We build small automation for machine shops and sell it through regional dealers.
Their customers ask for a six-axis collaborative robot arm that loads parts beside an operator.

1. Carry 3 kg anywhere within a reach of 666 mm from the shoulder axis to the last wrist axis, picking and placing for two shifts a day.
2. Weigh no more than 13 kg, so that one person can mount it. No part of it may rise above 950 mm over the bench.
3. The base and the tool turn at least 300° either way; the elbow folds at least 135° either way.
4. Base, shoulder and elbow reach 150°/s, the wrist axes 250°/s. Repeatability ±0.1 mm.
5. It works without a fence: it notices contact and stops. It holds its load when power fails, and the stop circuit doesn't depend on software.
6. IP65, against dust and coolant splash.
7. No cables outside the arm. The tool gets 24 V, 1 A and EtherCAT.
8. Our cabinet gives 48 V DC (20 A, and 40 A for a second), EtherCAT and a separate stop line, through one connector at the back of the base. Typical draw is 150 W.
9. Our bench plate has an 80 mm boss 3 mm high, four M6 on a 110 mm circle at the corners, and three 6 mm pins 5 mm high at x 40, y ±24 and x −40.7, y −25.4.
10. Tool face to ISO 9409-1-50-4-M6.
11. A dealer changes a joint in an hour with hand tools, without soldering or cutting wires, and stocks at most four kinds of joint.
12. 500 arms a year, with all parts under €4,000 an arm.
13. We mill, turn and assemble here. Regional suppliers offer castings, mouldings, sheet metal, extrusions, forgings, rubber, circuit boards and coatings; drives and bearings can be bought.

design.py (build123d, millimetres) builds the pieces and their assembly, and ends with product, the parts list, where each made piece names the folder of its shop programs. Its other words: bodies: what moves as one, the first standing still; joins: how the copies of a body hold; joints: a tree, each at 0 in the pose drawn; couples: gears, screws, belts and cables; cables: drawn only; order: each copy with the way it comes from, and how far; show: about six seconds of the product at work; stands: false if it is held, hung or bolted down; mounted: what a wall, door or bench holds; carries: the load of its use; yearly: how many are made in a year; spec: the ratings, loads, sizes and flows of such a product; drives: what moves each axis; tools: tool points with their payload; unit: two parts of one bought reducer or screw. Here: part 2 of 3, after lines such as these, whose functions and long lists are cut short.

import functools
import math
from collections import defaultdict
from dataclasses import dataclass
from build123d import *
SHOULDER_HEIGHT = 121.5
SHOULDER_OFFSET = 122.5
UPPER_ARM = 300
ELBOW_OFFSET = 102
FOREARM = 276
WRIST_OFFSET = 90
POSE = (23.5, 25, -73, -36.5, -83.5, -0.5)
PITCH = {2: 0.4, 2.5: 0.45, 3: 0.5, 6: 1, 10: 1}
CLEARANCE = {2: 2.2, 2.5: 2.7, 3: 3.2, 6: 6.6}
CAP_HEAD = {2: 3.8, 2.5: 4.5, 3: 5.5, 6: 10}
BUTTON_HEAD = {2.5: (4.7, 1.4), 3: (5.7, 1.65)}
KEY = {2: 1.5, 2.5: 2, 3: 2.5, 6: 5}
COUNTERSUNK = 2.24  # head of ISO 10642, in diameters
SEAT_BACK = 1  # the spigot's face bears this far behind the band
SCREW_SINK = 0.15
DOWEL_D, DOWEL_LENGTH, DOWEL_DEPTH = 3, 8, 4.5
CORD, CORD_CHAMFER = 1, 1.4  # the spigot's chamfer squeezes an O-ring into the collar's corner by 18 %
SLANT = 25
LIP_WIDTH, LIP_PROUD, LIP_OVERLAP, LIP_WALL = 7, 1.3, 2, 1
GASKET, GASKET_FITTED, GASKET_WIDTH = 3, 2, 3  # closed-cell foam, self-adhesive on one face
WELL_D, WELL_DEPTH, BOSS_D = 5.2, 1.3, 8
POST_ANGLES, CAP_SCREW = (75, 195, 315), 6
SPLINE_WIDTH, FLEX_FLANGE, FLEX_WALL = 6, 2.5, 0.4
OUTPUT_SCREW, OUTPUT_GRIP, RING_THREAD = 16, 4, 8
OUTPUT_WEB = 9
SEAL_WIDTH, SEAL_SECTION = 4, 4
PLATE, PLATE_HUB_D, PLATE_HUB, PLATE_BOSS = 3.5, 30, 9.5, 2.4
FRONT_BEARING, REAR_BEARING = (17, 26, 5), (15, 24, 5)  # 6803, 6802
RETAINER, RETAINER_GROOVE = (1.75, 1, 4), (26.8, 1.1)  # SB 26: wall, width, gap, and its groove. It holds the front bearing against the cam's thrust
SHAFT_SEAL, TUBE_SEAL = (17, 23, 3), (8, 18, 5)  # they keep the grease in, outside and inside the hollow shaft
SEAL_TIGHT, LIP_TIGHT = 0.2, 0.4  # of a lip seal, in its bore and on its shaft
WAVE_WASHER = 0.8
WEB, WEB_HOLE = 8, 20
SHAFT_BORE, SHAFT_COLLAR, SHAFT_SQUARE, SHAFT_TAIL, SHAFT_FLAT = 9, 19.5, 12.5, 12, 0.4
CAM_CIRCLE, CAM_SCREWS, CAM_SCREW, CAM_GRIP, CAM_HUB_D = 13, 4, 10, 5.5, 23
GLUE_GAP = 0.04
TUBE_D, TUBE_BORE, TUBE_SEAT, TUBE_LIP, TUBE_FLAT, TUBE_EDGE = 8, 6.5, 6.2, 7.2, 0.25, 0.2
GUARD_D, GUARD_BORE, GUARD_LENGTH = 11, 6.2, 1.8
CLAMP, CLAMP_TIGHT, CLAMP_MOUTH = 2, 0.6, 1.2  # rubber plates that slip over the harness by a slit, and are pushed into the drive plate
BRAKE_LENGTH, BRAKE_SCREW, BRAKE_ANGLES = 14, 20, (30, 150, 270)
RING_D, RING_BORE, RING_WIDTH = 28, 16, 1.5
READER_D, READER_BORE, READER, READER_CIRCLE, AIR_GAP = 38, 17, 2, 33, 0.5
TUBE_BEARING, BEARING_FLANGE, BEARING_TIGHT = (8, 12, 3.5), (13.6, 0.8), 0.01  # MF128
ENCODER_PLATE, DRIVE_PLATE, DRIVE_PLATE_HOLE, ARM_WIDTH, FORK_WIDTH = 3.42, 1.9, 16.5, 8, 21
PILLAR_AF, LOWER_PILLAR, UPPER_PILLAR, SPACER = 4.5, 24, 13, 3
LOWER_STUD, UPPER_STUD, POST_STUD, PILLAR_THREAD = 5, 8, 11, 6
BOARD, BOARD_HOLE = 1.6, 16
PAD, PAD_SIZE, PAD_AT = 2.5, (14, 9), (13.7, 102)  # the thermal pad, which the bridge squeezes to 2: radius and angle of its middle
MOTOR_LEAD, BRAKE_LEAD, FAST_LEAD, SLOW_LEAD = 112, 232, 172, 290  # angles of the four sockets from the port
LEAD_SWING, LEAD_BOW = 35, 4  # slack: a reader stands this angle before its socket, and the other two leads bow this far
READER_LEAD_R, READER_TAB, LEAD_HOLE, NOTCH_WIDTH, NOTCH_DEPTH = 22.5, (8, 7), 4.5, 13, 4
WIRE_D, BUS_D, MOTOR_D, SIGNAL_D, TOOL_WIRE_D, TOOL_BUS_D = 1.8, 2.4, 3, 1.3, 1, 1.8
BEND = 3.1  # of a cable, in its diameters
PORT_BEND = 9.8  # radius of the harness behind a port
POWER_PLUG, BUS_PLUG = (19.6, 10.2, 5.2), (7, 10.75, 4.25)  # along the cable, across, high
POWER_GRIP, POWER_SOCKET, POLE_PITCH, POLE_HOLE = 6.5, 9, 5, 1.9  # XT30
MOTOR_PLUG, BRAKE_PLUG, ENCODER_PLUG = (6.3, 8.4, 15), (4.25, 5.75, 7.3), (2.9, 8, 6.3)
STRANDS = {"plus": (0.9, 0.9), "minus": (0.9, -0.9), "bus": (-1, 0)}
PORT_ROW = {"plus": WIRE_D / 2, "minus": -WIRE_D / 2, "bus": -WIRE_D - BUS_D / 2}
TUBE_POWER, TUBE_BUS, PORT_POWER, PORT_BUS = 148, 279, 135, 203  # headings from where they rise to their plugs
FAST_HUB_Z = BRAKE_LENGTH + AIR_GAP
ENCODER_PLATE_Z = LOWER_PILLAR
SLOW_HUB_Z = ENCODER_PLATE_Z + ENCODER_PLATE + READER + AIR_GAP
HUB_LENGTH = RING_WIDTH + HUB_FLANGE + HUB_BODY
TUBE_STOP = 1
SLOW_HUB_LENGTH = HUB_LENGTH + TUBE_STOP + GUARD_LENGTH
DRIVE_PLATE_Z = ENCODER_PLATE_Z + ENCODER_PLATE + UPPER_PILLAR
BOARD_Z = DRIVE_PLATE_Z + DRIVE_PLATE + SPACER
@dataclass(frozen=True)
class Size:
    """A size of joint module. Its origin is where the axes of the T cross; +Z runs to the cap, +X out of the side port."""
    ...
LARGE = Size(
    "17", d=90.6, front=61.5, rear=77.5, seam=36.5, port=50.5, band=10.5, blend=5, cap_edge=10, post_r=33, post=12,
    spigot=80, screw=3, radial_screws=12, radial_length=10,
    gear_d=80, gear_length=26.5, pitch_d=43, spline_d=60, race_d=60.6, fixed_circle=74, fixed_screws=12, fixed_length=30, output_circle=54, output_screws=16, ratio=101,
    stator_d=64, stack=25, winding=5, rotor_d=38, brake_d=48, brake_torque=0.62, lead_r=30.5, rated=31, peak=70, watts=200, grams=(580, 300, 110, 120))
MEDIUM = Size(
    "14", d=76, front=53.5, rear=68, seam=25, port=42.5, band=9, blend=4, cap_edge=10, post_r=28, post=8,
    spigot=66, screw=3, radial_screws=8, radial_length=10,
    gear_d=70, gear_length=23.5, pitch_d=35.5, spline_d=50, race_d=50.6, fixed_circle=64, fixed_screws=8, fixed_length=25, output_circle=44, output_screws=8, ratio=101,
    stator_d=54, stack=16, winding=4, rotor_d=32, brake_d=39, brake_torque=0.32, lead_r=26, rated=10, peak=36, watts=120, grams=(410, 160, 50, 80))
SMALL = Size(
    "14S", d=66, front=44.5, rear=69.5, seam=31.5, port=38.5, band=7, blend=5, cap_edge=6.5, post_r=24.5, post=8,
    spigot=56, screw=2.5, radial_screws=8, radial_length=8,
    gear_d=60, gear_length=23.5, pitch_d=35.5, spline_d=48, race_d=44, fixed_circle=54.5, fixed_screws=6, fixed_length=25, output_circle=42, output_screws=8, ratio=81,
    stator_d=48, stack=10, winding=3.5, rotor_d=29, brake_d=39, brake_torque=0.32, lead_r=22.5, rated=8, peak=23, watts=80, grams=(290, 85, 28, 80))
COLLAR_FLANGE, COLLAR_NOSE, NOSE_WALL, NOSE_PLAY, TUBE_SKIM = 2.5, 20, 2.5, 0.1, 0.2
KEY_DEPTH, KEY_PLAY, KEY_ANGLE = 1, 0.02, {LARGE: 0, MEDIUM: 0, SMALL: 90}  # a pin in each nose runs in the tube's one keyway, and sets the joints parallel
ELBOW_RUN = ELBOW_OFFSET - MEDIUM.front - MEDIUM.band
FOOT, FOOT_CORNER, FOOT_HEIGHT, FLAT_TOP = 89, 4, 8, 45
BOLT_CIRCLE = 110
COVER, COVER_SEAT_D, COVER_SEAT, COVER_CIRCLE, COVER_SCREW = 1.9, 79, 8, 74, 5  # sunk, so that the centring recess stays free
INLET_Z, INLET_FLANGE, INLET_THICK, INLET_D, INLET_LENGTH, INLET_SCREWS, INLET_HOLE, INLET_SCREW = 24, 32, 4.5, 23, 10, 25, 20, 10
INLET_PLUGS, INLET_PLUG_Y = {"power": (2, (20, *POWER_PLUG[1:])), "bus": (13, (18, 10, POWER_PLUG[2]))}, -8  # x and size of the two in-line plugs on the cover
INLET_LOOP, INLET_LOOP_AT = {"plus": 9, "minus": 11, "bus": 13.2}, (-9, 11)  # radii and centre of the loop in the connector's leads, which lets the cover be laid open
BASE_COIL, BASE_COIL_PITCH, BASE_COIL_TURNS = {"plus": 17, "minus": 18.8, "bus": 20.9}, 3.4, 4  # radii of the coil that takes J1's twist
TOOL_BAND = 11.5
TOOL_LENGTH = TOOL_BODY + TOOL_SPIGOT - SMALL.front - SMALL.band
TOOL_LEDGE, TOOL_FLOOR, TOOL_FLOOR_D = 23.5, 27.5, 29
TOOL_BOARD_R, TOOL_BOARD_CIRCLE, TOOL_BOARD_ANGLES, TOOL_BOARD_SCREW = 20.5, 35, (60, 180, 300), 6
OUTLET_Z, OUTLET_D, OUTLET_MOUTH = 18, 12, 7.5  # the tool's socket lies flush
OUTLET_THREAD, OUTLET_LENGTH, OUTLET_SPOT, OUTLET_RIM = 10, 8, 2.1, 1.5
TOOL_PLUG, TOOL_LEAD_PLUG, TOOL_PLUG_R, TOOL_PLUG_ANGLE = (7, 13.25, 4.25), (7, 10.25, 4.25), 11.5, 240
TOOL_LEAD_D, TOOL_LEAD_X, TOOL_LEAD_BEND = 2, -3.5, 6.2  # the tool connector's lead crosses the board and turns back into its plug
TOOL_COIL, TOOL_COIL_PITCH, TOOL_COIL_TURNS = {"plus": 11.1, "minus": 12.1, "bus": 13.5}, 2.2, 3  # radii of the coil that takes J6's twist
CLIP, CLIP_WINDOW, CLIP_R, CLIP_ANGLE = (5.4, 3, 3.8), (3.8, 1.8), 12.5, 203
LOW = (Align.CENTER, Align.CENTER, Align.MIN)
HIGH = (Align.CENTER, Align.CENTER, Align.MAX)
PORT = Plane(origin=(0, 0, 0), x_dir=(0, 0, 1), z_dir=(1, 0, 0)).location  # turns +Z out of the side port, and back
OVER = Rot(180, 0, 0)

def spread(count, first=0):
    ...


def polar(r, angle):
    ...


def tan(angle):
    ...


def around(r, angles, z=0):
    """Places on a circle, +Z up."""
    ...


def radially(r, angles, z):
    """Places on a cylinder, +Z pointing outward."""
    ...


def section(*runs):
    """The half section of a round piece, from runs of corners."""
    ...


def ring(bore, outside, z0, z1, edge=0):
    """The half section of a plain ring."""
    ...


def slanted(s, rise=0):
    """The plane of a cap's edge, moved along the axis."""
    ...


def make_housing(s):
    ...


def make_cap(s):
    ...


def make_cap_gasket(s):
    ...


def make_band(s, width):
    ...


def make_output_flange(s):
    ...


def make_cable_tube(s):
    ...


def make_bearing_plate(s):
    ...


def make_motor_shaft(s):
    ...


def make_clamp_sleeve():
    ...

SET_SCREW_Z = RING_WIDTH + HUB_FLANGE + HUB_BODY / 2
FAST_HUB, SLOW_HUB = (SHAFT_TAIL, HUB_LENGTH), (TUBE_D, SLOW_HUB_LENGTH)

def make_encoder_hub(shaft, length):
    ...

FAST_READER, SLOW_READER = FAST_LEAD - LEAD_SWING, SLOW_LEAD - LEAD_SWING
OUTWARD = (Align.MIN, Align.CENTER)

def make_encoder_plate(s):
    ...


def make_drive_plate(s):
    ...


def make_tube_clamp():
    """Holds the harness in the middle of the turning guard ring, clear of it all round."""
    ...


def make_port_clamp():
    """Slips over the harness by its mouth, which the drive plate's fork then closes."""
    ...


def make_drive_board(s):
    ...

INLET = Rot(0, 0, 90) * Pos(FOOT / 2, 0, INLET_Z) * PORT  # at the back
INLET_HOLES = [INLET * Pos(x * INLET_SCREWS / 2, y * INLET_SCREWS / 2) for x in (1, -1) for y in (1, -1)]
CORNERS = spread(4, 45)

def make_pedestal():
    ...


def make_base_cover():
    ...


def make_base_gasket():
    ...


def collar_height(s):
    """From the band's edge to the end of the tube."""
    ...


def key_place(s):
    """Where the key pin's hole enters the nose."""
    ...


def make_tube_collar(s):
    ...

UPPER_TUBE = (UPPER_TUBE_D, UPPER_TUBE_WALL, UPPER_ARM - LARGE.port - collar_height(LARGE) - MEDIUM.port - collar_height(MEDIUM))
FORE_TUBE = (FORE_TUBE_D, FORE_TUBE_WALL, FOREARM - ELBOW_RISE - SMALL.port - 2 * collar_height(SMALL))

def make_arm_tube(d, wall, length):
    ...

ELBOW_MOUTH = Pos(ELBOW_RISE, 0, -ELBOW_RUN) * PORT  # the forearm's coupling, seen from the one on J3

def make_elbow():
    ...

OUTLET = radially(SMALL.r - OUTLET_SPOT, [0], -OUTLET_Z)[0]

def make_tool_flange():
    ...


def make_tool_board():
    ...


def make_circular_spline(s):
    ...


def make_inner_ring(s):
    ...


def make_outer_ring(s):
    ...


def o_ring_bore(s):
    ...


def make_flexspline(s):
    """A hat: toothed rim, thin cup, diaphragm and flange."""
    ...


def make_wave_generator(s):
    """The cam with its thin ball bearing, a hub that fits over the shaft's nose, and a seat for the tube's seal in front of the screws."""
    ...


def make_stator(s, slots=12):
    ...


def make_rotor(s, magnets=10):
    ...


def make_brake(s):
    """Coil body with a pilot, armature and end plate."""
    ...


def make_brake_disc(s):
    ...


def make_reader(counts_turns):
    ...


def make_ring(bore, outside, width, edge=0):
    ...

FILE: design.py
def make_guard_ring():
    """A grommet whose neck lines the cable tube's stop."""
    bore, rim, neck, end = GUARD_BORE / 2, (GUARD_D - GLUE_GAP) / 2, TUBE_LIP / 2, GUARD_LENGTH + TUBE_STOP
    with BuildPart() as guard:
        revolve(section([(bore, 0, -1), (rim, 0, 0.3), (rim, GUARD_LENGTH, 0.3), (neck, GUARD_LENGTH), (neck, end, 0.2), (bore, end)]), Axis.Z)
    return guard.part


def make_lip_seal(shaft, outside, width):
    r, lip, rim = shaft / 2, (shaft - LIP_TIGHT) / 2, (outside + SEAL_TIGHT) / 2
    with BuildPart() as seal:
        revolve(section([(rim, 0, 0.3), (rim, width, 0.3), (rim - 1, width), (rim - 1, 1), (r + 1.2, 1), (r + 0.9, width - 1), (lip, width - 1), (lip, width - 1.6), (r + 0.5, 0)]), Axis.Z)
    return seal.part


def make_flanged_ring():
    """The outer ring of the cable tube's bearing."""
    (bore, outside, width), (flange, thick) = TUBE_BEARING, BEARING_FLANGE
    with BuildPart() as outer:
        revolve(ring(bore + 2, outside, 0, width, 0.15), Axis.Z)
        revolve(ring(bore + 3, flange, width - thick, width), Axis.Z)
    return outer.part


def make_o_ring(bore):
    with BuildPart() as o_ring:
        Torus((bore + CORD) / 2, CORD / 2)
    return o_ring.part


def make_thermal_pad():
    with BuildPart() as pad:
        Box(PAD_SIZE[1], PAD_SIZE[0], PAD, align=LOW)
    return pad.part


def make_pillar(length, stud):
    with BuildPart() as pillar:
        with BuildSketch():
            RegularPolygon(PILLAR_AF / 2, 6, major_radius=False)
        extrude(amount=length)
        Cylinder(2.5 / 2, stud, align=HIGH)
        with Locations((0, 0, length)):
            Cylinder(2.5 / 2, PILLAR_THREAD, align=HIGH, mode=Mode.SUBTRACT)
    return pillar.part


def make_side_plug(length, width, height):
    """A board socket with its latched plug in it; the cable enters at the origin along +X."""
    with BuildPart() as plug:
        with Locations((length, 0, 0)):
            Box(0.64 * length, width, height, align=(Align.MAX, Align.CENTER, Align.MIN))
        with Locations((0, 0, 0.5)):
            Box(length / 2, width - 1, height - 1, align=(Align.MIN, Align.CENTER, Align.MIN))
        with Locations((length / 3, 0, height - 0.5)):
            Box(length / 2, width / 3, 1.2, align=LOW)
    return plug.part


def make_power_plug():
    """A board socket with its plug in it, and the socket's two legs; the wires enter at the origin along +X."""
    length, width, height = POWER_PLUG
    with BuildPart() as plug:
        with BuildSketch(Plane.YZ.shift_origin((0, 0, height / 2))) as keyed:
            Rectangle(width, height)
            chamfer(keyed.vertices().group_by(Axis.X)[0], 1.2)
        extrude(amount=POWER_GRIP)
        with Locations((POWER_GRIP, 0, 0)):
            Box(POWER_SOCKET, width - 0.3, height, align=(*OUTWARD, Align.MIN))
        with Locations(*[(length, side * POLE_PITCH / 2, 0) for side in (1, -1)]):
            Cylinder(0.85, height / 2 + 0.85, align=LOW)
        with Locations(*[Pos(length, side * POLE_PITCH / 2, height / 2) * PORT for side in (1, -1)]):
            Cylinder(0.8, length - POWER_GRIP - POWER_SOCKET, align=HIGH)
    return plug.part


def make_inline_plug(length, width, height):
    """A keyed pair, the socket's half in a self-adhesive cradle; the cable enters the plug at the origin along +X."""
    with BuildPart() as pair:
        with Locations((length, 0, 0)):
            Box(0.6 * length, width, height, align=(Align.MAX, Align.CENTER, Align.MIN))
        with Locations((0, 0, 0.5)):
            Box(length / 2, width - 1, height - 1, align=(*OUTWARD, Align.MIN))
    return pair.part


def make_clip():
    with BuildPart() as clip:
        Box(*CLIP, align=LOW)
        with Locations((0, 0, TOOL_PLUG[2] / 2)):
            Box(CLIP_WINDOW[0], CLIP[1], CLIP_WINDOW[1], mode=Mode.SUBTRACT)
            Box(CLAMP_MOUTH, CLIP[1], CLIP[2], align=LOW, mode=Mode.SUBTRACT)
    return clip.part


def make_upright_plug(depth, width, height):
    """A board socket with its latched plug in it; the cable enters from above."""
    with BuildPart() as plug:
        Box(depth, width, 0.6 * height, align=LOW)
        Box(depth - 1.2, width - 1, height, align=LOW)
        with Locations((depth / 2 - 0.6, 0, 0.6 * height)):
            Box(1.2, width / 3, height / 4, align=LOW)
    return plug.part


def make_base_connector():
    with BuildPart() as connector:
        with BuildSketch():
            RectangleRounded(INLET_FLANGE, INLET_FLANGE, 3)
            with GridLocations(INLET_SCREWS, INLET_SCREWS, 2, 2):
                Circle(CLEARANCE[3] / 2, mode=Mode.SUBTRACT)
        extrude(amount=INLET_THICK)
        Cylinder(INLET_D / 2, INLET_THICK + INLET_LENGTH, align=LOW)
        Cylinder(INLET_HOLE / 2 - 0.2, 12, align=HIGH)
        with Locations((0, 0, INLET_THICK + 2)):
            Cylinder(INLET_D / 2 - 2, INLET_LENGTH, align=LOW, mode=Mode.SUBTRACT)
            with PolarLocations(5.5, 8):
                Cylinder(0.8, 6, align=LOW)
    return connector.part


def make_tool_connector():
    rim, body, mouth, floor = OUTLET_D / 2 - 0.15, OUTLET_THREAD / 2, OUTLET_MOUTH / 2, -5
    with BuildPart() as connector:
        revolve(section([(0, -OUTLET_LENGTH), (body, -OUTLET_LENGTH, 0.4), (body, 0), (rim, 0), (rim, OUTLET_RIM, 0.2), (mouth, OUTLET_RIM, 0.3), (mouth, floor), (0, floor)]), Axis.Z)
        with Locations((0, 0, OUTLET_RIM)):  # the slot that it is tightened by
            Box(OUTLET_D, 1, 0.8, align=HIGH, mode=Mode.SUBTRACT)
        with Locations(*around(1.9, spread(6), floor)):
            Hole(0.4, 2)
    return connector.part


# ================================================================ standard parts
def key_socket(across, z):
    with BuildSketch(Plane.XY.offset(z)) as socket:
        RegularPolygon(across / 2, 6, major_radius=False)
    return socket.sketch


@functools.cache
def make_cap_screw(d, length):
    with BuildPart() as screw:
        revolve(section([(0, -length), (d / 2, -length, 0.1 * d), (d / 2, 0), (CAP_HEAD[d] / 2, 0), (CAP_HEAD[d] / 2, d, 0.08 * d), (0, d)]), Axis.Z)
        extrude(key_socket(KEY[d], d), -0.55 * d, mode=Mode.SUBTRACT)
    return screw.part


@functools.cache
def make_countersunk_screw(d, length):
    head = COUNTERSUNK * d / 2
    with BuildPart() as screw:
        revolve(section([(0, -length), (d / 2, -length, 0.1 * d), (d / 2, d / 2 - head), (head, 0), (0, 0)]), Axis.Z)
        extrude(key_socket(KEY[d] - 0.5, 0), -0.44 * d, mode=Mode.SUBTRACT)
    return screw.part


@functools.cache
def make_button_screw(d, length):
    head, high = BUTTON_HEAD[d]
    with BuildPart() as screw:
        revolve(section([(0, -length), (d / 2, -length, 0.1 * d), (d / 2, 0), (head / 2, 0), (head / 2, high, -0.85 * high), (0, high)]), Axis.Z)
        extrude(key_socket(KEY[d] - 0.5, high), -0.7 * high, mode=Mode.SUBTRACT)
    return screw.part


def make_mounting_screw():
    """M6 x 20, grade 10.9."""
    with BuildPart() as screw:
        add(make_cap_screw(6, 20))
        split(bisect_by=Plane.XY.offset(-FOOT_HEIGHT))
    return screw.part


def make_set_screw(d, length):
    with BuildPart() as screw:
        revolve(section([(0, -length), (d / 2, -length, 0.3), (d / 2, 0), (0, 0)]), Axis.Z)
        extrude(key_socket(1.3, 0), -1.2, mode=Mode.SUBTRACT)
    return screw.part


def make_retaining_ring():
    """A snap ring without lugs, as it lies in its groove: it bears on the outer ring alone."""
    (wall, width, gap), outside = RETAINER, RETAINER_GROOVE[0]
    with BuildPart() as retainer:
        revolve(ring(outside - 2 * wall, outside, 0, width), Axis.Z)
        Box(outside, gap, width, align=(*OUTWARD, Align.MIN), mode=Mode.SUBTRACT)
    return retainer.part


def make_dowel():
    with BuildPart() as dowel:
        revolve(section([(0, 0), (DOWEL_D / 2, 0, 0.3), (DOWEL_D / 2, DOWEL_LENGTH, 0.3), (0, DOWEL_LENGTH)]), Axis.Z)
    return dowel.part


# ================================================================ where the modules stand
@dataclass(frozen=True)
class Module:
    name: str
    size: Size
    frame: Location  # of its housing
    output: Location  # of its output flange
    body: str  # the link that carries its housing
    driven: str  # the link on its output flange

    rotor = property(lambda m: f"{m.name} rotor")
    out_coupling = property(lambda m: m.output * Pos(0, 0, -m.size.front - m.size.band))
    port_coupling = property(lambda m: m.frame * PORT * Pos(0, 0, m.size.port))


LINKS = ("base", "shoulder", "upper arm", "forearm", "wrist 1", "wrist 2", "flange")


def chain():
    """J1 and J2 carry their housings on the moving side, the other four their output flanges."""
    turn = [Rot(0, 0, angle) for angle in POSE]
    out1 = Pos(0, 0, SHOULDER_HEIGHT) * Rot(0, 0, 180)
    out2 = out1 * turn[0] * PORT * Pos(0, 0, SHOULDER_OFFSET)
    at3 = out2 * turn[1] * Pos(UPPER_ARM, 0, 0) * Rot(0, 0, 180)
    out3 = at3 * Rot(0, 0, 180) * turn[2]
    at4 = out3 * Pos(FOREARM, 0, -ELBOW_OFFSET) * Rot(0, 180, 0)
    at5 = at4 * turn[3] * Pos(0, 0, -WRIST_OFFSET) * PORT
    at6 = at5 * turn[4] * Pos(0, 0, -WRIST_OFFSET) * PORT
    return (
        Module("J1", LARGE, out1 * turn[0], out1, LINKS[1], LINKS[0]),
        Module("J2", LARGE, out2 * turn[1], out2, LINKS[2], LINKS[1]),
        Module("J3", MEDIUM, at3, out3, LINKS[2], LINKS[3]),
        Module("J4", SMALL, at4, at4 * turn[3], LINKS[3], LINKS[4]),
        Module("J5", SMALL, at5, at5 * turn[4], LINKS[4], LINKS[5]),
        Module("J6", SMALL, at6, at6 * turn[5], LINKS[5], LINKS[6]),
    )


MODULES = J1, J2, J3, J4, J5, J6 = chain()
FORE_COUPLING = J3.out_coupling * ELBOW_MOUTH
TOOL_FACE = J6.out_coupling * Pos(0, 0, -TOOL_LENGTH)


BUNDLE = Rot(0, 0, TUBE_POWER - 90)  # how the strands lie in the tube clamp


def harness_plugs(s):
    """Where the harness meets a drive board: for each plug, where its nearest strand rises, its heading, and that strand's diameter."""
    return {
        "tube power": (polar(WIRE_D / 2, TUBE_POWER), TUBE_POWER, WIRE_D),
        "tube bus": (tuple((BUNDLE * Pos(*STRANDS["bus"])).position)[:2], TUBE_BUS, BUS_D),
        "port power": ((s.harness_x - WIRE_D / 4, WIRE_D / 4), PORT_POWER, WIRE_D),
        "port bus": ((s.harness_x, PORT_ROW["bus"]), PORT_BUS, BUS_D),
    }


def side_plug_place(s, cable):
    """On the board's plane, with +X along the cable."""
    (x, y), heading, d = harness_plugs(s)[cable]
    return Pos(x, y) * Rot(0, 0, heading) * Pos(BEND * d, 0)


def lead_plugs(s):
    """The plugs under a drive board's rim: radius, angle and size."""
    return {
        "Motor plug": (s.lead_r, MOTOR_LEAD, MOTOR_PLUG),
        "Brake plug": (s.post_r, BRAKE_LEAD, BRAKE_PLUG),
        "Motor encoder plug": (s.post_r, FAST_LEAD, ENCODER_PLUG),
        "Output encoder plug": (s.post_r, SLOW_LEAD, ENCODER_PLUG),
    }


def inlet_plug_place(kind):
    return Pos(INLET_PLUGS[kind][0], INLET_PLUG_Y, COVER_SEAT) * Rot(0, 0, 90)


# on the tool board's plane
TOOL_PLUG_AT = Rot(0, 0, TOOL_PLUG_ANGLE) * Pos(TOOL_PLUG_R, -TOOL_PLUG[0] / 2) * Rot(0, 0, 90)
TOOL_LEAD_AT = Pos(TOOL_LEAD_X, 2 * TOOL_LEAD_BEND)
CLIP_AT = Rot(0, 0, CLIP_ANGLE) * Pos(CLIP_R, 0)

# ================================================================ copies, joins and order of assembly
places, bodies, joins = defaultdict(list), defaultdict(list), []


def put(piece, body, *where):
    """Notes copies of a piece on a body, and gives their names."""
    names = [f"{piece}-{len(places[piece]) + k + 1}" for k in range(len(where))]
    places[piece] += where
    bodies[body] += names
    return names


def join(kind, first, *others):
    joins.extend([a, first[0], kind] for other in others for a in other)


def xyz(vector):
    return [round(v, 4) for v in vector]


def step(names, frame=None, travel=0):
    """Copies come from the frame's +Z side, or from its -Z side if the travel is negative."""
    return {"put": names, "from": xyz(frame.z_axis.direction * math.copysign(1, travel)), "travel": abs(travel)} if frame else {"put": names}


def group(name, steps, frame, travel):
    return [{"group": name, "steps": steps}, step([f"@{name}"], frame, travel)]


def screws_in(piece, body, where, travel):
    """Screws that come in along their own axes, one at a time."""
    return [step(put(piece, body, at), at, travel) for at in where]


def dowel_in(s, body, coupling, owner):
    dowel = put("Dowel", body, coupling * Pos(0, s.dowel_y, -SEAT_BACK - DOWEL_LENGTH / 2))
    join("press", owner, dowel)
    return step(dowel, coupling, -10)


def radial_screws(s, body, coupling):
    where = [coupling * at for at in radially(s.collar_r - SCREW_SINK, s.radial_angles, s.radial_z)]
    return screws_in(f"Coupling screw M{s.screw}", body, where, s.radial_length + 2)


def build_module(m):
    """One joint module, from its bare housing to its drive board. Gives its steps, and the copies that others refer to."""
    s, f, n = m.size, m.frame, m.size.name
    deck, deep = f * Pos(0, 0, s.deck_z), s.front + s.deck_z + 5
    fixed = lambda piece, *where: put(piece, m.body, *where)
    spinning = lambda piece, *where: put(piece, m.rotor, *where)
    output = lambda piece, *where: put(piece, m.driven, *where)

    # the motor, from the front
    housing = fixed(f"Housing {n}", f)
    washer = fixed("Wave washer", f * Pos(0, 0, s.web_z + REAR_BEARING[2]))
    rear_outer, rear_inner = fixed("Rear bearing outer", f * Pos(0, 0, s.web_z)), spinning("Rear bearing inner", f * Pos(0, 0, s.web_z))
    stator, shaft, rotor = fixed(f"Stator {n}", f), spinning(f"Motor shaft {n}", f), spinning(f"Rotor {n}", f)
    sleeve = spinning("Clamp sleeve", f * Pos(0, 0, s.sleeve_z))
    plate, shaft_seal = fixed(f"Bearing plate {n}", f), fixed("Shaft seal", f * Pos(0, 0, s.shoulder_z - PLATE_HUB + SHAFT_SEAL[2]) * OVER)
    front_at = f * Pos(0, 0, s.shoulder_z - FRONT_BEARING[2])
    front_outer, front_inner = fixed("Front bearing outer", front_at), spinning("Front bearing inner", front_at)
    retainer = fixed("Retaining ring", f * Pos(0, 0, s.shoulder_z))
    join("glue", housing, stator)
    join("glue", shaft, rotor, sleeve)
    join("press", shaft, front_inner, rear_inner)
    join("press", plate, shaft_seal)
    join("snap", plate, retainer)
    steps = [step(housing), step(washer, f, -deep), step(stator, f, -deep)]
    aside = [step(shaft), step(rotor, f, 70), step(sleeve, f, 45), step(rear_outer + rear_inner, f, 35)]
    aside += group(f"{m.name} bearing plate", [step(plate), step(front_outer + front_inner, f, 12), step(retainer, f, 5)], f, -25)
    steps += group(m.rotor, aside + [step(shaft_seal, f, -12)], f, -deep - 25)

    # the gear and the output flange
    o_ring = fixed(f"O-ring {n}", f * Pos(0, 0, s.gear_back - 0.4))
    flexspline, cam = fixed(f"Flexspline {n}", f), spinning(f"Wave generator {n}", f)
    spline = output(f"Circular spline {n}", m.output)
    gear = flexspline + fixed(f"Roller bearing outer {n}", f) + output(f"Roller bearing inner {n}", m.output) + spline + cam
    gear_screws = fixed(f"Gear screw {n}", *[f * at * OVER for at in around(s.fixed_circle / 2, s.fixed_angles, s.ring_z)])
    cam_screws = spinning("Cam screw", *[f * at * OVER for at in around(CAM_CIRCLE / 2, spread(CAM_SCREWS, 45), s.nose_z - CAM_GRIP)])
    seal = fixed(f"Output seal {n}", f * Pos(0, 0, AIR_GAP - s.front))
    tube_seal = spinning("Tube seal", f * Pos(0, 0, s.gear_z + AIR_GAP + TUBE_SEAL[2]) * OVER)
    flange, tube = output(f"Output flange {n}", m.output), output(f"Cable tube {n}", m.output)
    front_guard = output("Guard ring", m.output * Pos(0, 0, s.gear_z - OUTPUT_WEB))
    output_screws = output(f"Output screw M{s.screw}", *[m.output * at * OVER for at in around(s.output_circle / 2, s.output_angles, s.gear_z - OUTPUT_GRIP)])
    join("press", housing, seal)
    join("press", cam, tube_seal)
    join("glue", flange, tube, front_guard)
    steps += [step(o_ring, f, -35), step(gear, f, -35), step(gear_screws, f, -45), step(cam_screws, f, -20), step(tube_seal, f, -8), step(seal, f, -8)]
    steps += group(f"{m.name} output", [step(flange), step(tube, f, 15), step(front_guard, f, -10), dowel_in(s, m.driven, m.out_coupling, flange)], f, -deep - 40)
    steps += [step(output_screws, f, -30)]

    # brake and encoders, from the rear
    brake = fixed(f"Brake {n}", deck) + spinning(f"Brake disc {n}", deck)
    brake_screws = fixed("Brake screw", *[deck * at for at in around(s.brake_circle / 2, BRAKE_ANGLES, BRAKE_LENGTH)])
    steps += [step(brake, f, 50), step(brake_screws, f, 55)]

    def encoder(kind, body, at, shaft_r):
        hub, magnet = put(f"{kind} encoder hub", body, at), put(f"{kind} encoder ring", body, at)
        set_screw = at * radially(shaft_r + 3, [180], SET_SCREW_Z)[0]
        join("glue", hub, magnet)
        return hub, [step(hub), step(magnet, at, -5)], screws_in("Set screw", body, [set_screw], 5)

    _, aside, tighten = encoder("Motor", m.rotor, deck * Pos(0, 0, FAST_HUB_Z + HUB_LENGTH) * OVER, SHAFT_TAIL / 2 - SHAFT_FLAT)
    steps += group(f"{m.name} motor encoder", aside, f, 35) + tighten
    posts = lambda piece, z: fixed(piece, *[deck * at for at in around(s.post_r, POST_ANGLES, z)])
    steps += [step(posts("Lower pillar", 0), f, 50)]
    plate_at = deck * Pos(0, 0, ENCODER_PLATE_Z)
    encoder_plate, bearing_at = fixed(f"Encoder plate {n}", plate_at), plate_at * Pos(0, 0, ENCODER_PLATE + BEARING_FLANGE[1] - TUBE_BEARING[2])
    tube_outer, tube_inner = fixed("Tube bearing outer", bearing_at), output("Tube bearing inner", bearing_at)
    join("press", encoder_plate, tube_outer)
    join("glue", tube, tube_inner)
    aside = [step(encoder_plate), step(tube_outer + tube_inner, f, 6)]
    for kind, at in (("Motor", plate_at * Rot(0, 0, FAST_READER) * OVER), ("Output", plate_at * Pos(0, 0, ENCODER_PLATE) * Rot(0, 0, SLOW_READER))):
        aside += [step(fixed(f"{kind} encoder reader", at), at, 5), step(fixed("Small screw", *[at * p for p in around(READER_CIRCLE / 2, (90, -90), READER)]), at, 8)]
    steps += group(f"{m.name} readers", aside, f, 30)
    slow_hub, aside, tighten = encoder("Output", m.driven, m.output * Pos(0, 0, s.deck_z + SLOW_HUB_Z), TUBE_D / 2 - TUBE_FLAT)
    rear_guard = output("Guard ring", deck * Pos(0, 0, SLOW_HUB_Z + SLOW_HUB_LENGTH) * OVER)
    join("glue", slow_hub, rear_guard)
    steps += group(f"{m.name} output encoder", aside + [step(rear_guard, f, 5)], f, 20) + tighten

    # the drive
    steps += [step(posts("Upper pillar", ENCODER_PLATE_Z + ENCODER_PLATE), f, 25)]
    drive_plate = fixed(f"Drive plate {n}", deck * Pos(0, 0, DRIVE_PLATE_Z))
    pad = fixed("Thermal pad", deck * Rot(0, 0, PAD_AT[1]) * Pos(PAD_AT[0], 0, DRIVE_PLATE_Z + DRIVE_PLATE))
    join("glue", drive_plate, pad)
    steps += group(f"{m.name} drive plate", [step(drive_plate), step(pad, f, 5)], f, 10)

    # the module's own lead is threaded through its tube and given its plugs here, on the bench, and is tested and changed with it
    tube_clamp = fixed("Tube clamp", deck * Pos(0, 0, DRIVE_PLATE_Z) * BUNDLE)
    join("press", drive_plate, tube_clamp)
    steps += [step(tube_clamp, f, 5)]
    steps += [step(posts("Spacer", DRIVE_PLATE_Z + DRIVE_PLATE), f, 10)]
    board_at = deck * Pos(0, 0, BOARD_Z)
    board = fixed(f"Drive board {n}", board_at)
    above = [name for cable in harness_plugs(s) for name in fixed("Power plug" if "power" in cable else "Bus plug", board_at * Pos(0, 0, BOARD) * side_plug_place(s, cable))]
    below = [name for piece, (r, angle, _) in lead_plugs(s).items() for name in fixed(piece, board_at * Rot(0, 0, angle) * Pos(r, 0) * OVER)]
    join("solder", board, above, below)
    steps += group(f"{m.name} drive", [step(board), step(above, f, 5), step(below, f, -5)], f, 25)
    steps += [step(posts(f"Cap post {s.post}", BOARD_Z + BOARD), f, 15)]
    return steps, {"housing": housing, "drive plate": drive_plate, "motor": stator + rotor, "gear": cam + (flexspline if m in (J1, J2) else spline)}


def close_module(m, parts):
    """The neighbour's lead has come up through the port and is plugged in; it gets its clamp, and the module its cap."""
    s, f = m.size, m.frame
    clamp = put("Port clamp", m.body, f * Pos(s.harness_x, 0, s.deck_z + DRIVE_PLATE_Z))
    gasket_at = f * slanted(s, LIP_OVERLAP).location * Pos(GASKET_FITTED / 2 * tan(SLANT), 0)
    gasket, cap = put(f"Cap gasket {s.name}", m.body, gasket_at), put(f"Cap {s.name}", m.body, f)
    screws = put("Cap screw", m.body, *[f * at for at in around(s.post_r, POST_ANGLES, s.rear - WELL_DEPTH)])
    join("press", parts["drive plate"], clamp)
    join("glue", parts["housing"], gasket)
    over_the_rim = [xyz(f.z_axis.direction * (DRIVE_PLATE + SPACER - 0.6)), xyz(f.x_axis.direction * 20)]
    return [{"put": clamp, "path": over_the_rim}, step(gasket, f, 70), step(cap, f, 70), step(screws, f, 10)]

def build_tube(piece, body, first, second):
    """A tube with a collar keyed and bonded into each end; first and second are the size and coupling of each."""
    tube = put(piece, body, first[1] * Pos(0, 0, collar_height(first[0])) * Rot(0, 0, KEY_ANGLE[first[0]]))
    steps = [step(tube)]
    for k, (s, coupling) in enumerate((first, second), 1):
        collar, key_at = put(f"Tube collar {s.name}", body, coupling), coupling * key_place(s)
        key = put("Dowel", body, key_at * Pos(0, 0, KEY_DEPTH - DOWEL_LENGTH))
        join("press", collar, key)
        join("glue", tube, collar)  # the epoxy also wets the shoulder and fills the keyway along the nose, which seals the tube
        steps += group(f"{piece} collar {k}", [step(collar), step(key, key_at, 10), dowel_in(s, body, coupling, collar)], coupling, -COLLAR_NOSE - 5)
    return steps


def build_arm():
    built = {m.name: build_module(m) for m in MODULES}
    couplings = []

    def couple(name, steps, s, body, coupling, side, owner):
        """Lays the O-ring in the collar, brings a group from the spigot's side (1) or the collar's (-1), and screws it fast."""
        couplings.append((s, body, coupling, owner))
        seal = [step(put(f"Coupling seal {s.name}", body, coupling * Pos(0, 0, CORD / 2 - SEAT_BACK)), coupling, s.band + 5)]
        before, aside = (seal, steps) if side > 0 else ([], steps + seal)
        return before + group(name, aside, coupling, side * (s.band + 10)) + radial_screws(s, body, coupling)

    def module(m, s, body, coupling, side, owner=None):
        return couple(m.name, built[m.name][0], s, body, coupling, side, owner or built[m.name][1]["housing"])

    pedestal = put("Pedestal", "base", Pos())
    cover_at = Pos(0, 0, COVER_SEAT) * OVER
    order = [step(pedestal), step(put("Base connector", "base", INLET), INLET, 20)]
    order += [step(put("Connector screw", "base", *[at * Pos(0, 0, INLET_THICK) for at in INLET_HOLES]), INLET, 15)]
    gasket, cover = put("Base gasket", "base", cover_at * Pos(0, 0, -GASKET_FITTED)), put("Base cover", "base", cover_at)
    inlet_plugs = [name for kind in INLET_PLUGS for name in put(f"Inlet {kind} plug", "base", inlet_plug_place(kind))]
    join("glue", pedestal, gasket)
    join("glue", cover, inlet_plugs)
    order += [step(gasket, cover_at, 12), *group("base cover", [step(cover), step(inlet_plugs, Pos(), 5)], cover_at, 16)]
    order += [step(put("Small screw", "base", *[cover_at * at for at in around(COVER_CIRCLE / 2, CORNERS, COVER)]), cover_at, 12)]
    order += [step(put("Mounting screw", "base", *around(BOLT_CIRCLE / 2, CORNERS, FOOT_HEIGHT)), Pos(), 20)]
    order += module(J1, LARGE, "base", J1.out_coupling, 1, pedestal)

    # the upper arm's tube goes onto J2 first, while all its screws can be reached
    upper = build_tube("Upper arm tube", J2.body, (LARGE, J2.port_coupling), (MEDIUM, J3.port_coupling))
    built["J2"][0].extend(couple("upper arm tube", upper, LARGE, J2.body, J2.port_coupling, 1, built["J2"][1]["housing"]))
    order += module(J2, LARGE, J1.body, J2.out_coupling, 1, built["J1"][1]["housing"])
    order += module(J3, MEDIUM, J3.body, J3.port_coupling, -1)
    elbow = put("Elbow", J3.driven, J3.out_coupling)
    order += couple("elbow", [step(elbow)], MEDIUM, J3.driven, J3.out_coupling, -1, elbow)
    fore = build_tube("Forearm tube", J4.body, (SMALL, FORE_COUPLING), (SMALL, J4.port_coupling))
    order += couple("forearm tube", fore, SMALL, J4.body, FORE_COUPLING, 1, elbow)
    order += module(J4, SMALL, J4.body, J4.port_coupling, -1)
    order += module(J5, SMALL, J5.body, J4.out_coupling, -1)
    order += module(J6, SMALL, J6.body, J5.out_coupling, -1)

    tool = J6.out_coupling
    flange, board_at = put("Tool flange", J6.driven, tool), tool * Pos(0, 0, -TOOL_LEDGE)
    board = put("Tool board", J6.driven, board_at)
    plugs = put("Tool plug", J6.driven, board_at * Pos(0, 0, BOARD) * TOOL_PLUG_AT) + put("Tool lead plug", J6.driven, board_at * Pos(0, 0, BOARD) * TOOL_LEAD_AT)
    clip = put("Cable clip", J6.driven, board_at * Pos(0, 0, BOARD) * CLIP_AT)
    join("solder", board, plugs)
    join("glue", board, clip)
    steps = [step(flange), step(put("Tool connector", J6.driven, tool * OUTLET), tool * OUTLET, 15), *group("tool board", [step(board), step(plugs + clip, tool, 5)], tool, 35)]
    steps += [step(put("Board screw", J6.driven, *[board_at * at for at in around(TOOL_BOARD_CIRCLE / 2, TOOL_BOARD_ANGLES, BOARD)]), tool, 40)]
    order += couple("tool flange", steps, SMALL, J6.driven, tool, -1, flange)

    for s, body, coupling, owner in couplings:
        band = put("Flange band", body, coupling * Pos(0, 0, s.band - TOOL_BAND)) if owner is flange else put(f"Band {s.name}", body, coupling)
        join("press", owner, band)
        order.append({"put": band, "in_place": "opened"})
    for m in MODULES:
        order += close_module(m, built[m.name][1])
    return order, {name: parts for name, (_, parts) in built.items()}


ORDER, PARTS = build_arm()


# ================================================================ cables
DIAGONAL = math.sqrt(0.5)


def way(body, frame, point, direction):
    """A point of a cable, given in a frame."""
    at = (frame * Pos(*point)).position
    return [body, xyz(at), xyz(((frame * Pos(*point) * Pos(*direction)).position - at).normalized())]


def backward(points):
    return [[body, at, [-v for v in direction]] for body, at, direction in reversed(points)]


def along_circle(body, frame, r, angle, z, fall=0):
    """A point of a cable that runs counter-clockwise round a frame's axis; fall: in mm a turn."""
    return way(body, frame * Rot(0, 0, angle), (r, 0, z), (0, 2 * math.pi * r, -fall))


def pole(strand):
    """A strand's place across its plug."""
    return {"plus": 1, "minus": -1, "bus": 0}[strand] * POLE_PITCH / 2


def to_plug(m, end, strand, rise):
    """From where a strand rises past the drive board, round a quarter bend into its plug."""
    kind, plug = ("bus", BUS_PLUG) if strand == "bus" else ("power", POWER_PLUG)
    entry = (Pos(0, 0, m.size.board_top + plug[2] / 2) * side_plug_place(m.size, f"{end} {kind}") * Pos(0, -pole(strand))).position
    out = entry - Vector(*rise, entry.Z)
    up = Vector(0, 0, out.length)
    return [way(m.body, m.frame, entry - out - up, up), way(m.body, m.frame, entry - out * DIAGONAL - up * (1 - DIAGONAL), out + up), way(m.body, m.frame, entry, out)]


def through_tube(m, strand):
    """From the output flange's mouth to the drive board. Only the tube clamp at the far end grips it."""
    s, (x, y) = m.size, STRANDS[strand]
    mouth, clamp = m.output * Pos(0, 0, s.gear_z - OUTPUT_WEB) * Rot(0, 0, -90), m.frame * BUNDLE
    twist = clamp.x_axis.direction.get_signed_angle(mouth.x_axis.direction, clamp.z_axis.direction)
    between = [way(m.body, clamp * Rot(0, 0, twist * share), (x, y, z), (0, 0, 1)) for share, z in ((2 / 3, s.shoulder_z), (1 / 3, s.deck_z))]
    return [way(m.driven, mouth, (x, y, 0), (0, 0, 1)), *between, *to_plug(m, "tube", strand, tuple((BUNDLE * Pos(x, y)).position)[:2])]


def through_port(m, strand):
    """From the bend behind the side port, along the motor's sleeve to the drive board."""
    s, y = m.size, PORT_ROW[strand]
    low, r = s.sleeve_r + 1.7, PORT_BEND
    return [way(m.body, m.frame, (low + r * (1 - DIAGONAL), 0.7 * y, r * (1 - DIAGONAL)), (-1, 0, 1)), way(m.body, m.frame, (low, y, r), (0, 0, 1)),
            way(m.body, m.frame, (s.harness_x, y, r + 11), (0, 0, 1)), *to_plug(m, "port", strand, (s.harness_x, y))]


def through_arm(m, strand, *distances):
    """Along an arm's tube toward a module's port, at these distances from its axis."""
    return [way(m.body, m.frame, (x, PORT_ROW[strand], 0), (-1, 0, 0)) for x in distances]


def coil(m, r, pitch, turns, end):
    """From the output flange's mouth out into a loose helix, which winds up and opens like a clock spring. end: its last angle in the output's frame."""
    frame, bend = m.output * Pos(0, 0, m.size.gear_z - OUTPUT_WEB), r / (1 + 2 * DIAGONAL)
    lead_out, sweep = frame * Rot(0, 0, -90), 360 * turns + (end + 45) % 360
    points = [way(m.driven, lead_out, (bend, 0, -bend), (1, 0, 0)), way(m.driven, lead_out, (2 * bend, bend, -bend), (0, 1, 0))]
    steps = math.ceil(sweep / 60)
    return points + [along_circle(m.driven, frame, r, sweep * k / steps - 45, -bend - pitch * sweep * k / steps / 360, pitch) for k in range(1, steps + 1)]


def base_leads(strand):
    """The base connector's lead, round its loop to its in-line plug, and the coil of J1's lead down to the same."""
    kind = "bus" if strand == "bus" else "power"
    (length, _, height), r = INLET_PLUGS[kind][1], BASE_COIL[strand]
    entry = inlet_plug_place(kind) * Pos(0, pole(strand), height / 2)
    x, y, z = entry.position
    rise = INLET_Z - z
    loop = [along_circle("base", Pos(*INLET_LOOP_AT), INLET_LOOP[strand], angle, z + rise * angle / 360, -rise) for angle in spread(4, 90)]
    inlet = [way("base", Pos(), (x / 3, FOOT / 2 - 12, INLET_Z), (0, -1, 0)), *backward(loop), way("base", entry, (length, 0, 0), (-1, 0, 0))]
    tail = [way("base", Pos(), (-r, y, INLET_Z + 2), (0, -1, -0.7)), way("base", Pos(), ((x - r) / 2, y - (x + r) / 2, z + 5), (1, 0, -0.5)), way("base", entry, (0, 0, 0), (1, 0, 0))]
    return inlet, coil(J1, r, BASE_COIL_PITCH, BASE_COIL_TURNS, -30) + tail


def tool_coil(strand):
    """The coil of J6's lead, down through the clip to the tool board's plug. Drawn out, it lets the flange lie beside the wrist."""
    r, level = TOOL_COIL[strand], J6.out_coupling * Pos(0, 0, BOARD + TOOL_PLUG[2] / 2 - TOOL_LEDGE)
    return coil(J6, r, TOOL_COIL_PITCH, TOOL_COIL_TURNS, CLIP_ANGLE - 110) + [along_circle(J6.driven, level, r, CLIP_ANGLE, 0), way(J6.driven, level * TOOL_PLUG_AT, (0, TOOL_PLUG_R - r + 1.2, 0), (1, 0, 0))]


def harness(strand):
    """A strand from the base connector to the tool board, in leads that are plugged at both ends: the connector's, each module's own, and the upper arm's."""
    inlet, base_coil = base_leads(strand)
    y, d, thin = -PORT_ROW[strand], *((BUS_D, TOOL_BUS_D) if strand == "bus" else (WIRE_D, TOOL_WIRE_D))
    elbow = [way(J3.driven, J3.out_coupling, (0, y, -10), (0, 0, -1)), way(J3.driven, J3.out_coupling, (ELBOW_RUN - 10, y, -ELBOW_RUN), (1, 0, 0))]
    sections = [
        (d, inlet),
        (d, backward(base_coil) + through_tube(J1, strand)),
        (d, backward(through_port(J1, strand)) + through_tube(J2, strand)),
        (d, backward(through_arm(J2, strand, LARGE.port) + through_port(J2, strand)) + through_arm(J3, strand, UPPER_ARM / 2, MEDIUM.port) + through_port(J3, strand)),
        (d, backward(through_tube(J3, strand)) + elbow + through_arm(J4, strand, FOREARM / 2, SMALL.port) + through_port(J4, strand)),
        (d, backward(through_tube(J4, strand)) + through_port(J5, strand)),
        (d, backward(through_tube(J5, strand)) + through_port(J6, strand)),
        (thin, backward(through_tube(J6, strand)) + tool_coil(strand)),
    ]
    return [{"d": d, "finish": {"plus": "red", "minus": "black", "bus": "green"}[strand] + " plastic", "through": points} for d, points in sections]


def leads(m):
    """The motor's and the brake's leads rise in a bow, and the encoders' swing round the plates, to their plugs under the drive board's rim."""
    s, deck, up = m.size, m.frame * Pos(0, 0, m.size.deck_z), (0, 0, 1)
    motor, brake, fast, slow = ([way(m.body, deck, (*polar(r, angle), BOARD_Z - plug[2]), up)] for r, angle, plug in lead_plugs(s).values())
    bowed = lambda r, angle, low, high: [way(m.body, deck * Rot(0, 0, angle), at, up) for at in ((r, 0, low), (r + 1, -LEAD_BOW, (low + BOARD_Z - high) / 2))]
    swung = lambda angle, z: [way(m.body, deck * Rot(0, 0, angle), (READER_LEAD_R, READER_TAB[1] / 2, z), (0, 1, 0))]
    stator = [way(m.body, deck, (*polar(s.lead_r, MOTOR_LEAD), -WEB - 1), up)]
    return [{"d": d, "finish": finish, "through": points} for d, finish, points in (
        (MOTOR_D, "blue plastic", stator + bowed(s.lead_r, MOTOR_LEAD, 0, MOTOR_PLUG[2]) + motor),
        (SIGNAL_D, "yellow plastic", bowed(s.brake_d / 2 + 3, BRAKE_LEAD, BRAKE_LENGTH / 2, BRAKE_PLUG[2]) + brake),
        (SIGNAL_D, "grey plastic", swung(FAST_READER, ENCODER_PLATE_Z - READER / 2) + [way(m.body, deck, (*polar(s.post_r, FAST_LEAD), ENCODER_PLATE_Z + 6), up)] + fast),
        (SIGNAL_D, "grey plastic", swung(SLOW_READER, ENCODER_PLATE_Z + ENCODER_PLATE + READER / 2) + slow))]


def tool_lead():
    """From the tool connector to the tool board. Drawn out, it reaches over the flange's rim, where it is plugged by hand."""
    level = BOARD + TOOL_LEAD_PLUG[2] / 2 - TOOL_LEDGE
    points = (((SMALL.r - OUTLET_SPOT - OUTLET_LENGTH, 0, -OUTLET_Z), (-1, 0, 0)), ((TOOL_LEAD_X, 0, level), (-1, 0, 0)),
              ((TOOL_LEAD_X - TOOL_LEAD_BEND, TOOL_LEAD_BEND, level), (0, 1, 0)), ((TOOL_LEAD_X, 2 * TOOL_LEAD_BEND, level), (1, 0, 0)))
    return {"d": TOOL_LEAD_D, "finish": "grey plastic", "through": [way(J6.driven, J6.out_coupling, *point) for point in points]}


# ================================================================ the parts list
def made(folder, material, finish, **more):
    return {"folder": folder, "material": material, "finish": finish, **more}


def bought(name, material, finish, grams, **more):
    return {"bought": name, "material": material, "finish": finish, "grams": grams, **more}


def thread(male, d, start, end):
    return {"male": male, "d": d, "pitch": PITCH[d], "from": xyz(start), "to": xyz(end)}


def tapped(d, where, depth):
    """The threads of holes that run from their places along -Z."""
    return [thread(False, d, at.position, (at * Pos(0, 0, -depth)).position) for at in where]


def pillar(length, stud):
    threads = [thread(True, 2.5, (0, 0, 0), (0, 0, -stud)), *tapped(2.5, [Pos(0, 0, length)], PILLAR_THREAD)]
    return bought(f"hexagon standoff M2.5 x {length}, male-female", "brass C360", "brass", round(0.13 * length, 1), threads=threads)


def module_pieces(s):
    n, tag = s.name, s.name.lower()
    gear_g, stator_g, rotor_g, brake_g = s.grams
    gear = f"strain wave reducer size {n}, ratio {s.ratio}, hollow hat type with crossed-roller bearing"
    motor = f"frameless brushless motor {s.stator_d} x {s.stack}, 48 V {s.watts} W, with thermistor"
    brake = f"spring-applied friction disc brake {s.brake_d} x {BRAKE_LENGTH}, {s.brake_torque} N m, 24/12 V 7 W"
    share = lambda part: round(part * gear_g)
    return {
        # All castings are heat treated to T6 before they are machined
        f"Housing {n}": made(f"housing_{tag}", "aluminium A356", ORANGE + " paint", inside="aluminium"),
        f"Cap {n}": made(f"cap_{tag}", "ABS", "black plastic"),
        f"Cap gasket {n}": made(f"cap_gasket_{tag}", "foam", "black rubber"),
        f"Band {n}": made(f"band_{tag}", "rubber NBR", "black rubber"),
        f"Output flange {n}": made(f"output_flange_{tag}", "aluminium 6061-T6", "aluminium"),
        f"Cable tube {n}": made(f"cable_tube_{tag}", "stainless steel 304", "stainless steel"),
        f"Bearing plate {n}": made(f"bearing_plate_{tag}", "aluminium 6061-T6", "aluminium"),
        f"Motor shaft {n}": made(f"motor_shaft_{tag}", "alloy steel 42CrMo4", "steel"),
        f"Encoder plate {n}": made(f"encoder_plate_{tag}", "aluminium 5052-H32", "aluminium"),
        f"Drive plate {n}": made(f"drive_plate_{tag}", "aluminium 5052-H32", "aluminium"),
        f"Drive board {n}": made(f"drive_board_{tag}", "FR4", "green"),
        f"Tube collar {n}": made(f"tube_collar_{tag}", "aluminium 6061-T6", "aluminium"),
        f"Flexspline {n}": bought(gear, "steel", "steel", share(0.1)),
        f"Roller bearing outer {n}": bought(gear, "steel", "blackened steel", share(0.41)),
        f"Roller bearing inner {n}": bought(gear, "steel", "steel", share(0.25), threads=tapped(s.screw, [at * OVER for at in around(s.output_circle / 2, s.output_angles, s.gear_z + SPLINE_WIDTH)], RING_THREAD)),
        f"Circular spline {n}": bought(gear, "steel", "steel", share(0.12)),
        f"Wave generator {n}": bought(gear, "steel", "steel", share(0.12)),
        f"Stator {n}": bought(motor, "steel", "copper", stator_g),
        f"Rotor {n}": bought(motor, "steel", "blackened steel", rotor_g),
        f"Brake {n}": bought(brake, "steel", "zinc steel", brake_g - 5),
        f"Brake disc {n}": bought(brake, "bakelite", "brown plastic", 5),
        f"Output seal {n}": bought(f"rotary lip seal {s.gear_d - 2 * SEAL_SECTION} x {s.gear_d} x {SEAL_WIDTH}", "rubber NBR", "black rubber", round(s.gear_d / 15)),
        f"O-ring {n}": {"bought": f"ORING {o_ring_bore(s):g}x{CORD}"},
        f"Coupling seal {n}": {"bought": f"ORING {s.spigot - 2 * CORD}x{CORD}"},
        f"Gear screw {n}": {"bought": f"ISO4762 M{s.screw}x{s.fixed_length}"},
        f"Output screw M{s.screw}": {"bought": f"ISO4762 M{s.screw}x{OUTPUT_SCREW}"},
        f"Coupling screw M{s.screw}": {"bought": f"ISO10642 M{s.screw}x{s.radial_length}"},
        f"Cap post {s.post}": pillar(s.post, POST_STUD),
    }


ORANGE = "#e2571f"
MOTOR_ENCODER = "absolute single-turn magnetic ring encoder 28 mm, 17 bit, SSI, 3.3 V"
OUTPUT_ENCODER = "absolute multi-turn magnetic ring encoder 28 mm, 19 bit, with Wiegand turn counter, SSI, 3.3 V"

OVER_PICK, PICK, SHOWN = (-29, -5, -100, -15, -90), (-29, -28, -118, -56, -90), (30, 10, -70, 10, 0)
OVER_PLACE, PLACE = (89, -18, -76, -4, -90), (89, -30, -98, -38, -90)
PICK_AND_PLACE = [((*OVER_PICK, 90), 0.9), ((*PICK, 90), 0.5), ((*OVER_PICK, 90), 0.5), ((*SHOWN, 180), 0.8), ((*OVER_PLACE, 180), 0.8), ((*PLACE, -190), 1.4), ((*OVER_PLACE, -190), 0.5), (POSE, 1)]


def copies(name, piece):
    return [at * piece for at in places[name]]


if __name__ == "__main__":
    magnet_ring, encoder_plug = make_ring(RING_BORE, RING_D, RING_WIDTH), make_upright_plug(*ENCODER_PLUG)
    assembly = Compound(children=[
        *copies("Pedestal", make_pedestal()),  # Pedestal
        *copies("Base cover", make_base_cover()),  # Base cover
        *copies("Base gasket", make_base_gasket()),  # Base gasket
        *copies("Mounting screw", make_mounting_screw()),  # Mounting screw
        *copies("Base connector", make_base_connector()),  # Base connector
        *copies("Inlet power plug", make_inline_plug(*INLET_PLUGS["power"][1])),  # Inlet power plug
        *copies("Inlet bus plug", make_inline_plug(*INLET_PLUGS["bus"][1])),  # Inlet bus plug
        *copies("Upper arm tube", make_arm_tube(*UPPER_TUBE)),  # Upper arm tube
        *copies("Elbow", make_elbow()),  # Elbow
        *copies("Forearm tube", make_arm_tube(*FORE_TUBE)),  # Forearm tube
        *copies("Tool flange", make_tool_flange()),  # Tool flange
        *copies("Flange band", make_band(SMALL, TOOL_BAND)),  # Flange band
        *copies("Tool board", make_tool_board()),  # Tool board
        *copies("Tool connector", make_tool_connector()),  # Tool connector
        *copies("Tool plug", make_side_plug(*TOOL_PLUG)),  # Tool plug
        *copies("Tool lead plug", make_side_plug(*TOOL_LEAD_PLUG)),  # Tool lead plug
        *copies("Cable clip", make_clip()),  # Cable clip
        *copies("Housing 17", make_housing(LARGE)),  # Housing 17
        *copies("Cap 17", make_cap(LARGE)),  # Cap 17
        *copies("Cap gasket 17", make_cap_gasket(LARGE)),  # Cap gasket 17
        *copies("Band 17", make_band(LARGE, LARGE.band)),  # Band 17
        *copies("Tube collar 17", make_tube_collar(LARGE)),  # Tube collar 17
        *copies("Output flange 17", make_output_flange(LARGE)),  # Output flange 17
        *copies("Cable tube 17", make_cable_tube(LARGE)),  # Cable tube 17
        *copies("Bearing plate 17", make_bearing_plate(LARGE)),  # Bearing plate 17
        *copies("Motor shaft 17", make_motor_shaft(LARGE)),  # Motor shaft 17
        *copies("Encoder plate 17", make_encoder_plate(LARGE)),  # Encoder plate 17
        *copies("Drive plate 17", make_drive_plate(LARGE)),  # Drive plate 17
        *copies("Drive board 17", make_drive_board(LARGE)),  # Drive board 17
        *copies("Flexspline 17", make_flexspline(LARGE)),  # Flexspline 17
        *copies("Circular spline 17", make_circular_spline(LARGE)),  # Circular spline 17
        *copies("Wave generator 17", make_wave_generator(LARGE)),  # Wave generator 17
        *copies("Roller bearing inner 17", make_inner_ring(LARGE)),  # Roller bearing inner 17
        *copies("Roller bearing outer 17", make_outer_ring(LARGE)),  # Roller bearing outer 17
        *copies("Stator 17", make_stator(LARGE)),  # Stator 17
        *copies("Rotor 17", make_rotor(LARGE)),  # Rotor 17
        *copies("Brake 17", make_brake(LARGE)),  # Brake 17
        *copies("Brake disc 17", make_brake_disc(LARGE)),  # Brake disc 17
        *copies("Output seal 17", make_lip_seal(LARGE.gear_d - 2 * SEAL_SECTION, LARGE.gear_d, SEAL_WIDTH)),  # Output seal 17
        *copies("O-ring 17", make_o_ring(o_ring_bore(LARGE))),  # O-ring 17
        *copies("Coupling seal 17", make_o_ring(LARGE.spigot - 2 * CORD)),  # Coupling seal 17
        *copies("Gear screw 17", make_cap_screw(LARGE.screw, LARGE.fixed_length)),  # Gear screw 17
        *copies("Housing 14", make_housing(MEDIUM)),  # Housing 14
        *copies("Cap 14", make_cap(MEDIUM)),  # Cap 14
        *copies("Cap gasket 14", make_cap_gasket(MEDIUM)),  # Cap gasket 14
        *copies("Band 14", make_band(MEDIUM, MEDIUM.band)),  # Band 14
        *copies("Tube collar 14", make_tube_collar(MEDIUM)),  # Tube collar 14
        *copies("Output flange 14", make_output_flange(MEDIUM)),  # Output flange 14
        *copies("Cable tube 14", make_cable_tube(MEDIUM)),  # Cable tube 14
        *copies("Bearing plate 14", make_bearing_plate(MEDIUM)),  # Bearing plate 14
        *copies("Motor shaft 14", make_motor_shaft(MEDIUM)),  # Motor shaft 14
        *copies("Encoder plate 14", make_encoder_plate(MEDIUM)),  # Encoder plate 14
        *copies("Drive plate 14", make_drive_plate(MEDIUM)),  # Drive plate 14
        *copies("Drive board 14", make_drive_board(MEDIUM)),  # Drive board 14
        *copies("Flexspline 14", make_flexspline(MEDIUM)),  # Flexspline 14
        *copies("Circular spline 14", make_circular_spline(MEDIUM)),  # Circular spline 14
        *copies("Wave generator 14", make_wave_generator(MEDIUM)),  # Wave generator 14
        *copies("Roller bearing inner 14", make_inner_ring(MEDIUM)),  # Roller bearing inner 14
        *copies("Roller bearing outer 14", make_outer_ring(MEDIUM)),  # Roller bearing outer 14
        *copies("Stator 14", make_stator(MEDIUM)),  # Stator 14
        *copies("Rotor 14", make_rotor(MEDIUM)),  # Rotor 14
        *copies("Brake 14", make_brake(MEDIUM)),  # Brake 14
        *copies("Brake disc 14", make_brake_disc(MEDIUM)),  # Brake disc 14
        *copies("Output seal 14", make_lip_seal(MEDIUM.gear_d - 2 * SEAL_SECTION, MEDIUM.gear_d, SEAL_WIDTH)),  # Output seal 14
        *copies("O-ring 14", make_o_ring(o_ring_bore(MEDIUM))),  # O-ring 14
        *copies("Coupling seal 14", make_o_ring(MEDIUM.spigot - 2 * CORD)),  # Coupling seal 14
        *copies("Gear screw 14", make_cap_screw(MEDIUM.screw, MEDIUM.fixed_length)),  # Gear screw 14
        *copies("Housing 14S", make_housing(SMALL)),  # Housing 14S
        *copies("Cap 14S", make_cap(SMALL)),  # Cap 14S
        *copies("Cap gasket 14S", make_cap_gasket(SMALL)),  # Cap gasket 14S
        *copies("Band 14S", make_band(SMALL, SMALL.band)),  # Band 14S
        *copies("Tube collar 14S", make_tube_collar(SMALL)),  # Tube collar 14S
        *copies("Output flange 14S", make_output_flange(SMALL)),  # Output flange 14S
        *copies("Cable tube 14S", make_cable_tube(SMALL)),  # Cable tube 14S
        *copies("Bearing plate 14S", make_bearing_plate(SMALL)),  # Bearing plate 14S
        *copies("Motor shaft 14S", make_motor_shaft(SMALL)),  # Motor shaft 14S
        *copies("Encoder plate 14S", make_encoder_plate(SMALL)),  # Encoder plate 14S
        *copies("Drive plate 14S", make_drive_plate(SMALL)),  # Drive plate 14S
        *copies("Drive board 14S", make_drive_board(SMALL)),  # Drive board 14S
        *copies("Flexspline 14S", make_flexspline(SMALL)),  # Flexspline 14S
        *copies("Circular spline 14S", make_circular_spline(SMALL)),  # Circular spline 14S
        *copies("Wave generator 14S", make_wave_generator(SMALL)),  # Wave generator 14S
        *copies("Roller bearing inner 14S", make_inner_ring(SMALL)),  # Roller bearing inner 14S
        *copies("Roller bearing outer 14S", make_outer_ring(SMALL)),  # Roller bearing outer 14S
        *copies("Stator 14S", make_stator(SMALL)),  # Stator 14S
        *copies("Rotor 14S", make_rotor(SMALL)),  # Rotor 14S
        *copies("Brake 14S", make_brake(SMALL)),  # Brake 14S
        *copies("Brake disc 14S", make_brake_disc(SMALL)),  # Brake disc 14S
        *copies("Output seal 14S", make_lip_seal(SMALL.gear_d - 2 * SEAL_SECTION, SMALL.gear_d, SEAL_WIDTH)),  # Output seal 14S
        *copies("O-ring 14S", make_o_ring(o_ring_bore(SMALL))),  # O-ring 14S
        *copies("Coupling seal 14S", make_o_ring(SMALL.spigot - 2 * CORD)),  # Coupling seal 14S
        *copies("Gear screw 14S", make_cap_screw(SMALL.screw, SMALL.fixed_length)),  # Gear screw 14S
        *copies("Clamp sleeve", make_clamp_sleeve()),  # Clamp sleeve
        *copies("Motor encoder hub", make_encoder_hub(*FAST_HUB)),  # Motor encoder hub
        *copies("Output encoder hub", make_encoder_hub(*SLOW_HUB)),  # Output encoder hub
        *copies("Motor encoder ring", magnet_ring),  # Motor encoder ring
        *copies("Output encoder ring", magnet_ring),  # Output encoder ring
        *copies("Motor encoder reader", make_reader(False)),  # Motor encoder reader
        *copies("Output encoder reader", make_reader(True)),  # Output encoder reader
        *copies("Front bearing inner", make_ring(FRONT_BEARING[0], FRONT_BEARING[0] + 2.9, FRONT_BEARING[2], 0.3)),  # Front bearing inner
        *copies("Front bearing outer", make_ring(FRONT_BEARING[0] + 3, *FRONT_BEARING[1:], 0.3)),  # Front bearing outer
        *copies("Rear bearing inner", make_ring(REAR_BEARING[0], REAR_BEARING[0] + 2.9, REAR_BEARING[2], 0.3)),  # Rear bearing inner
        *copies("Rear bearing outer", make_ring(REAR_BEARING[0] + 3, *REAR_BEARING[1:], 0.3)),  # Rear bearing outer
        *copies("Retaining ring", make_retaining_ring()),  # Retaining ring
        *copies("Wave washer", make_ring(WEB_HOLE, REAR_BEARING[1] - 0.4, WAVE_WASHER)),  # Wave washer
        *copies("Shaft seal", make_lip_seal(*SHAFT_SEAL)),  # Shaft seal
        *copies("Tube seal", make_lip_seal(*TUBE_SEAL)),  # Tube seal
        *copies("Guard ring", make_guard_ring()),  # Guard ring
        *copies("Tube clamp", make_tube_clamp()),  # Tube clamp
        *copies("Port clamp", make_port_clamp()),  # Port clamp
        *copies("Tube bearing inner", make_ring(TUBE_BEARING[0], TUBE_BEARING[0] + 1.9, TUBE_BEARING[2], 0.15)),  # Tube bearing inner
        *copies("Tube bearing outer", make_flanged_ring()),  # Tube bearing outer
        *copies("Thermal pad", make_thermal_pad()),  # Thermal pad
        *copies("Lower pillar", make_pillar(LOWER_PILLAR, LOWER_STUD)),  # Lower pillar
        *copies("Upper pillar", make_pillar(UPPER_PILLAR, UPPER_STUD)),  # Upper pillar
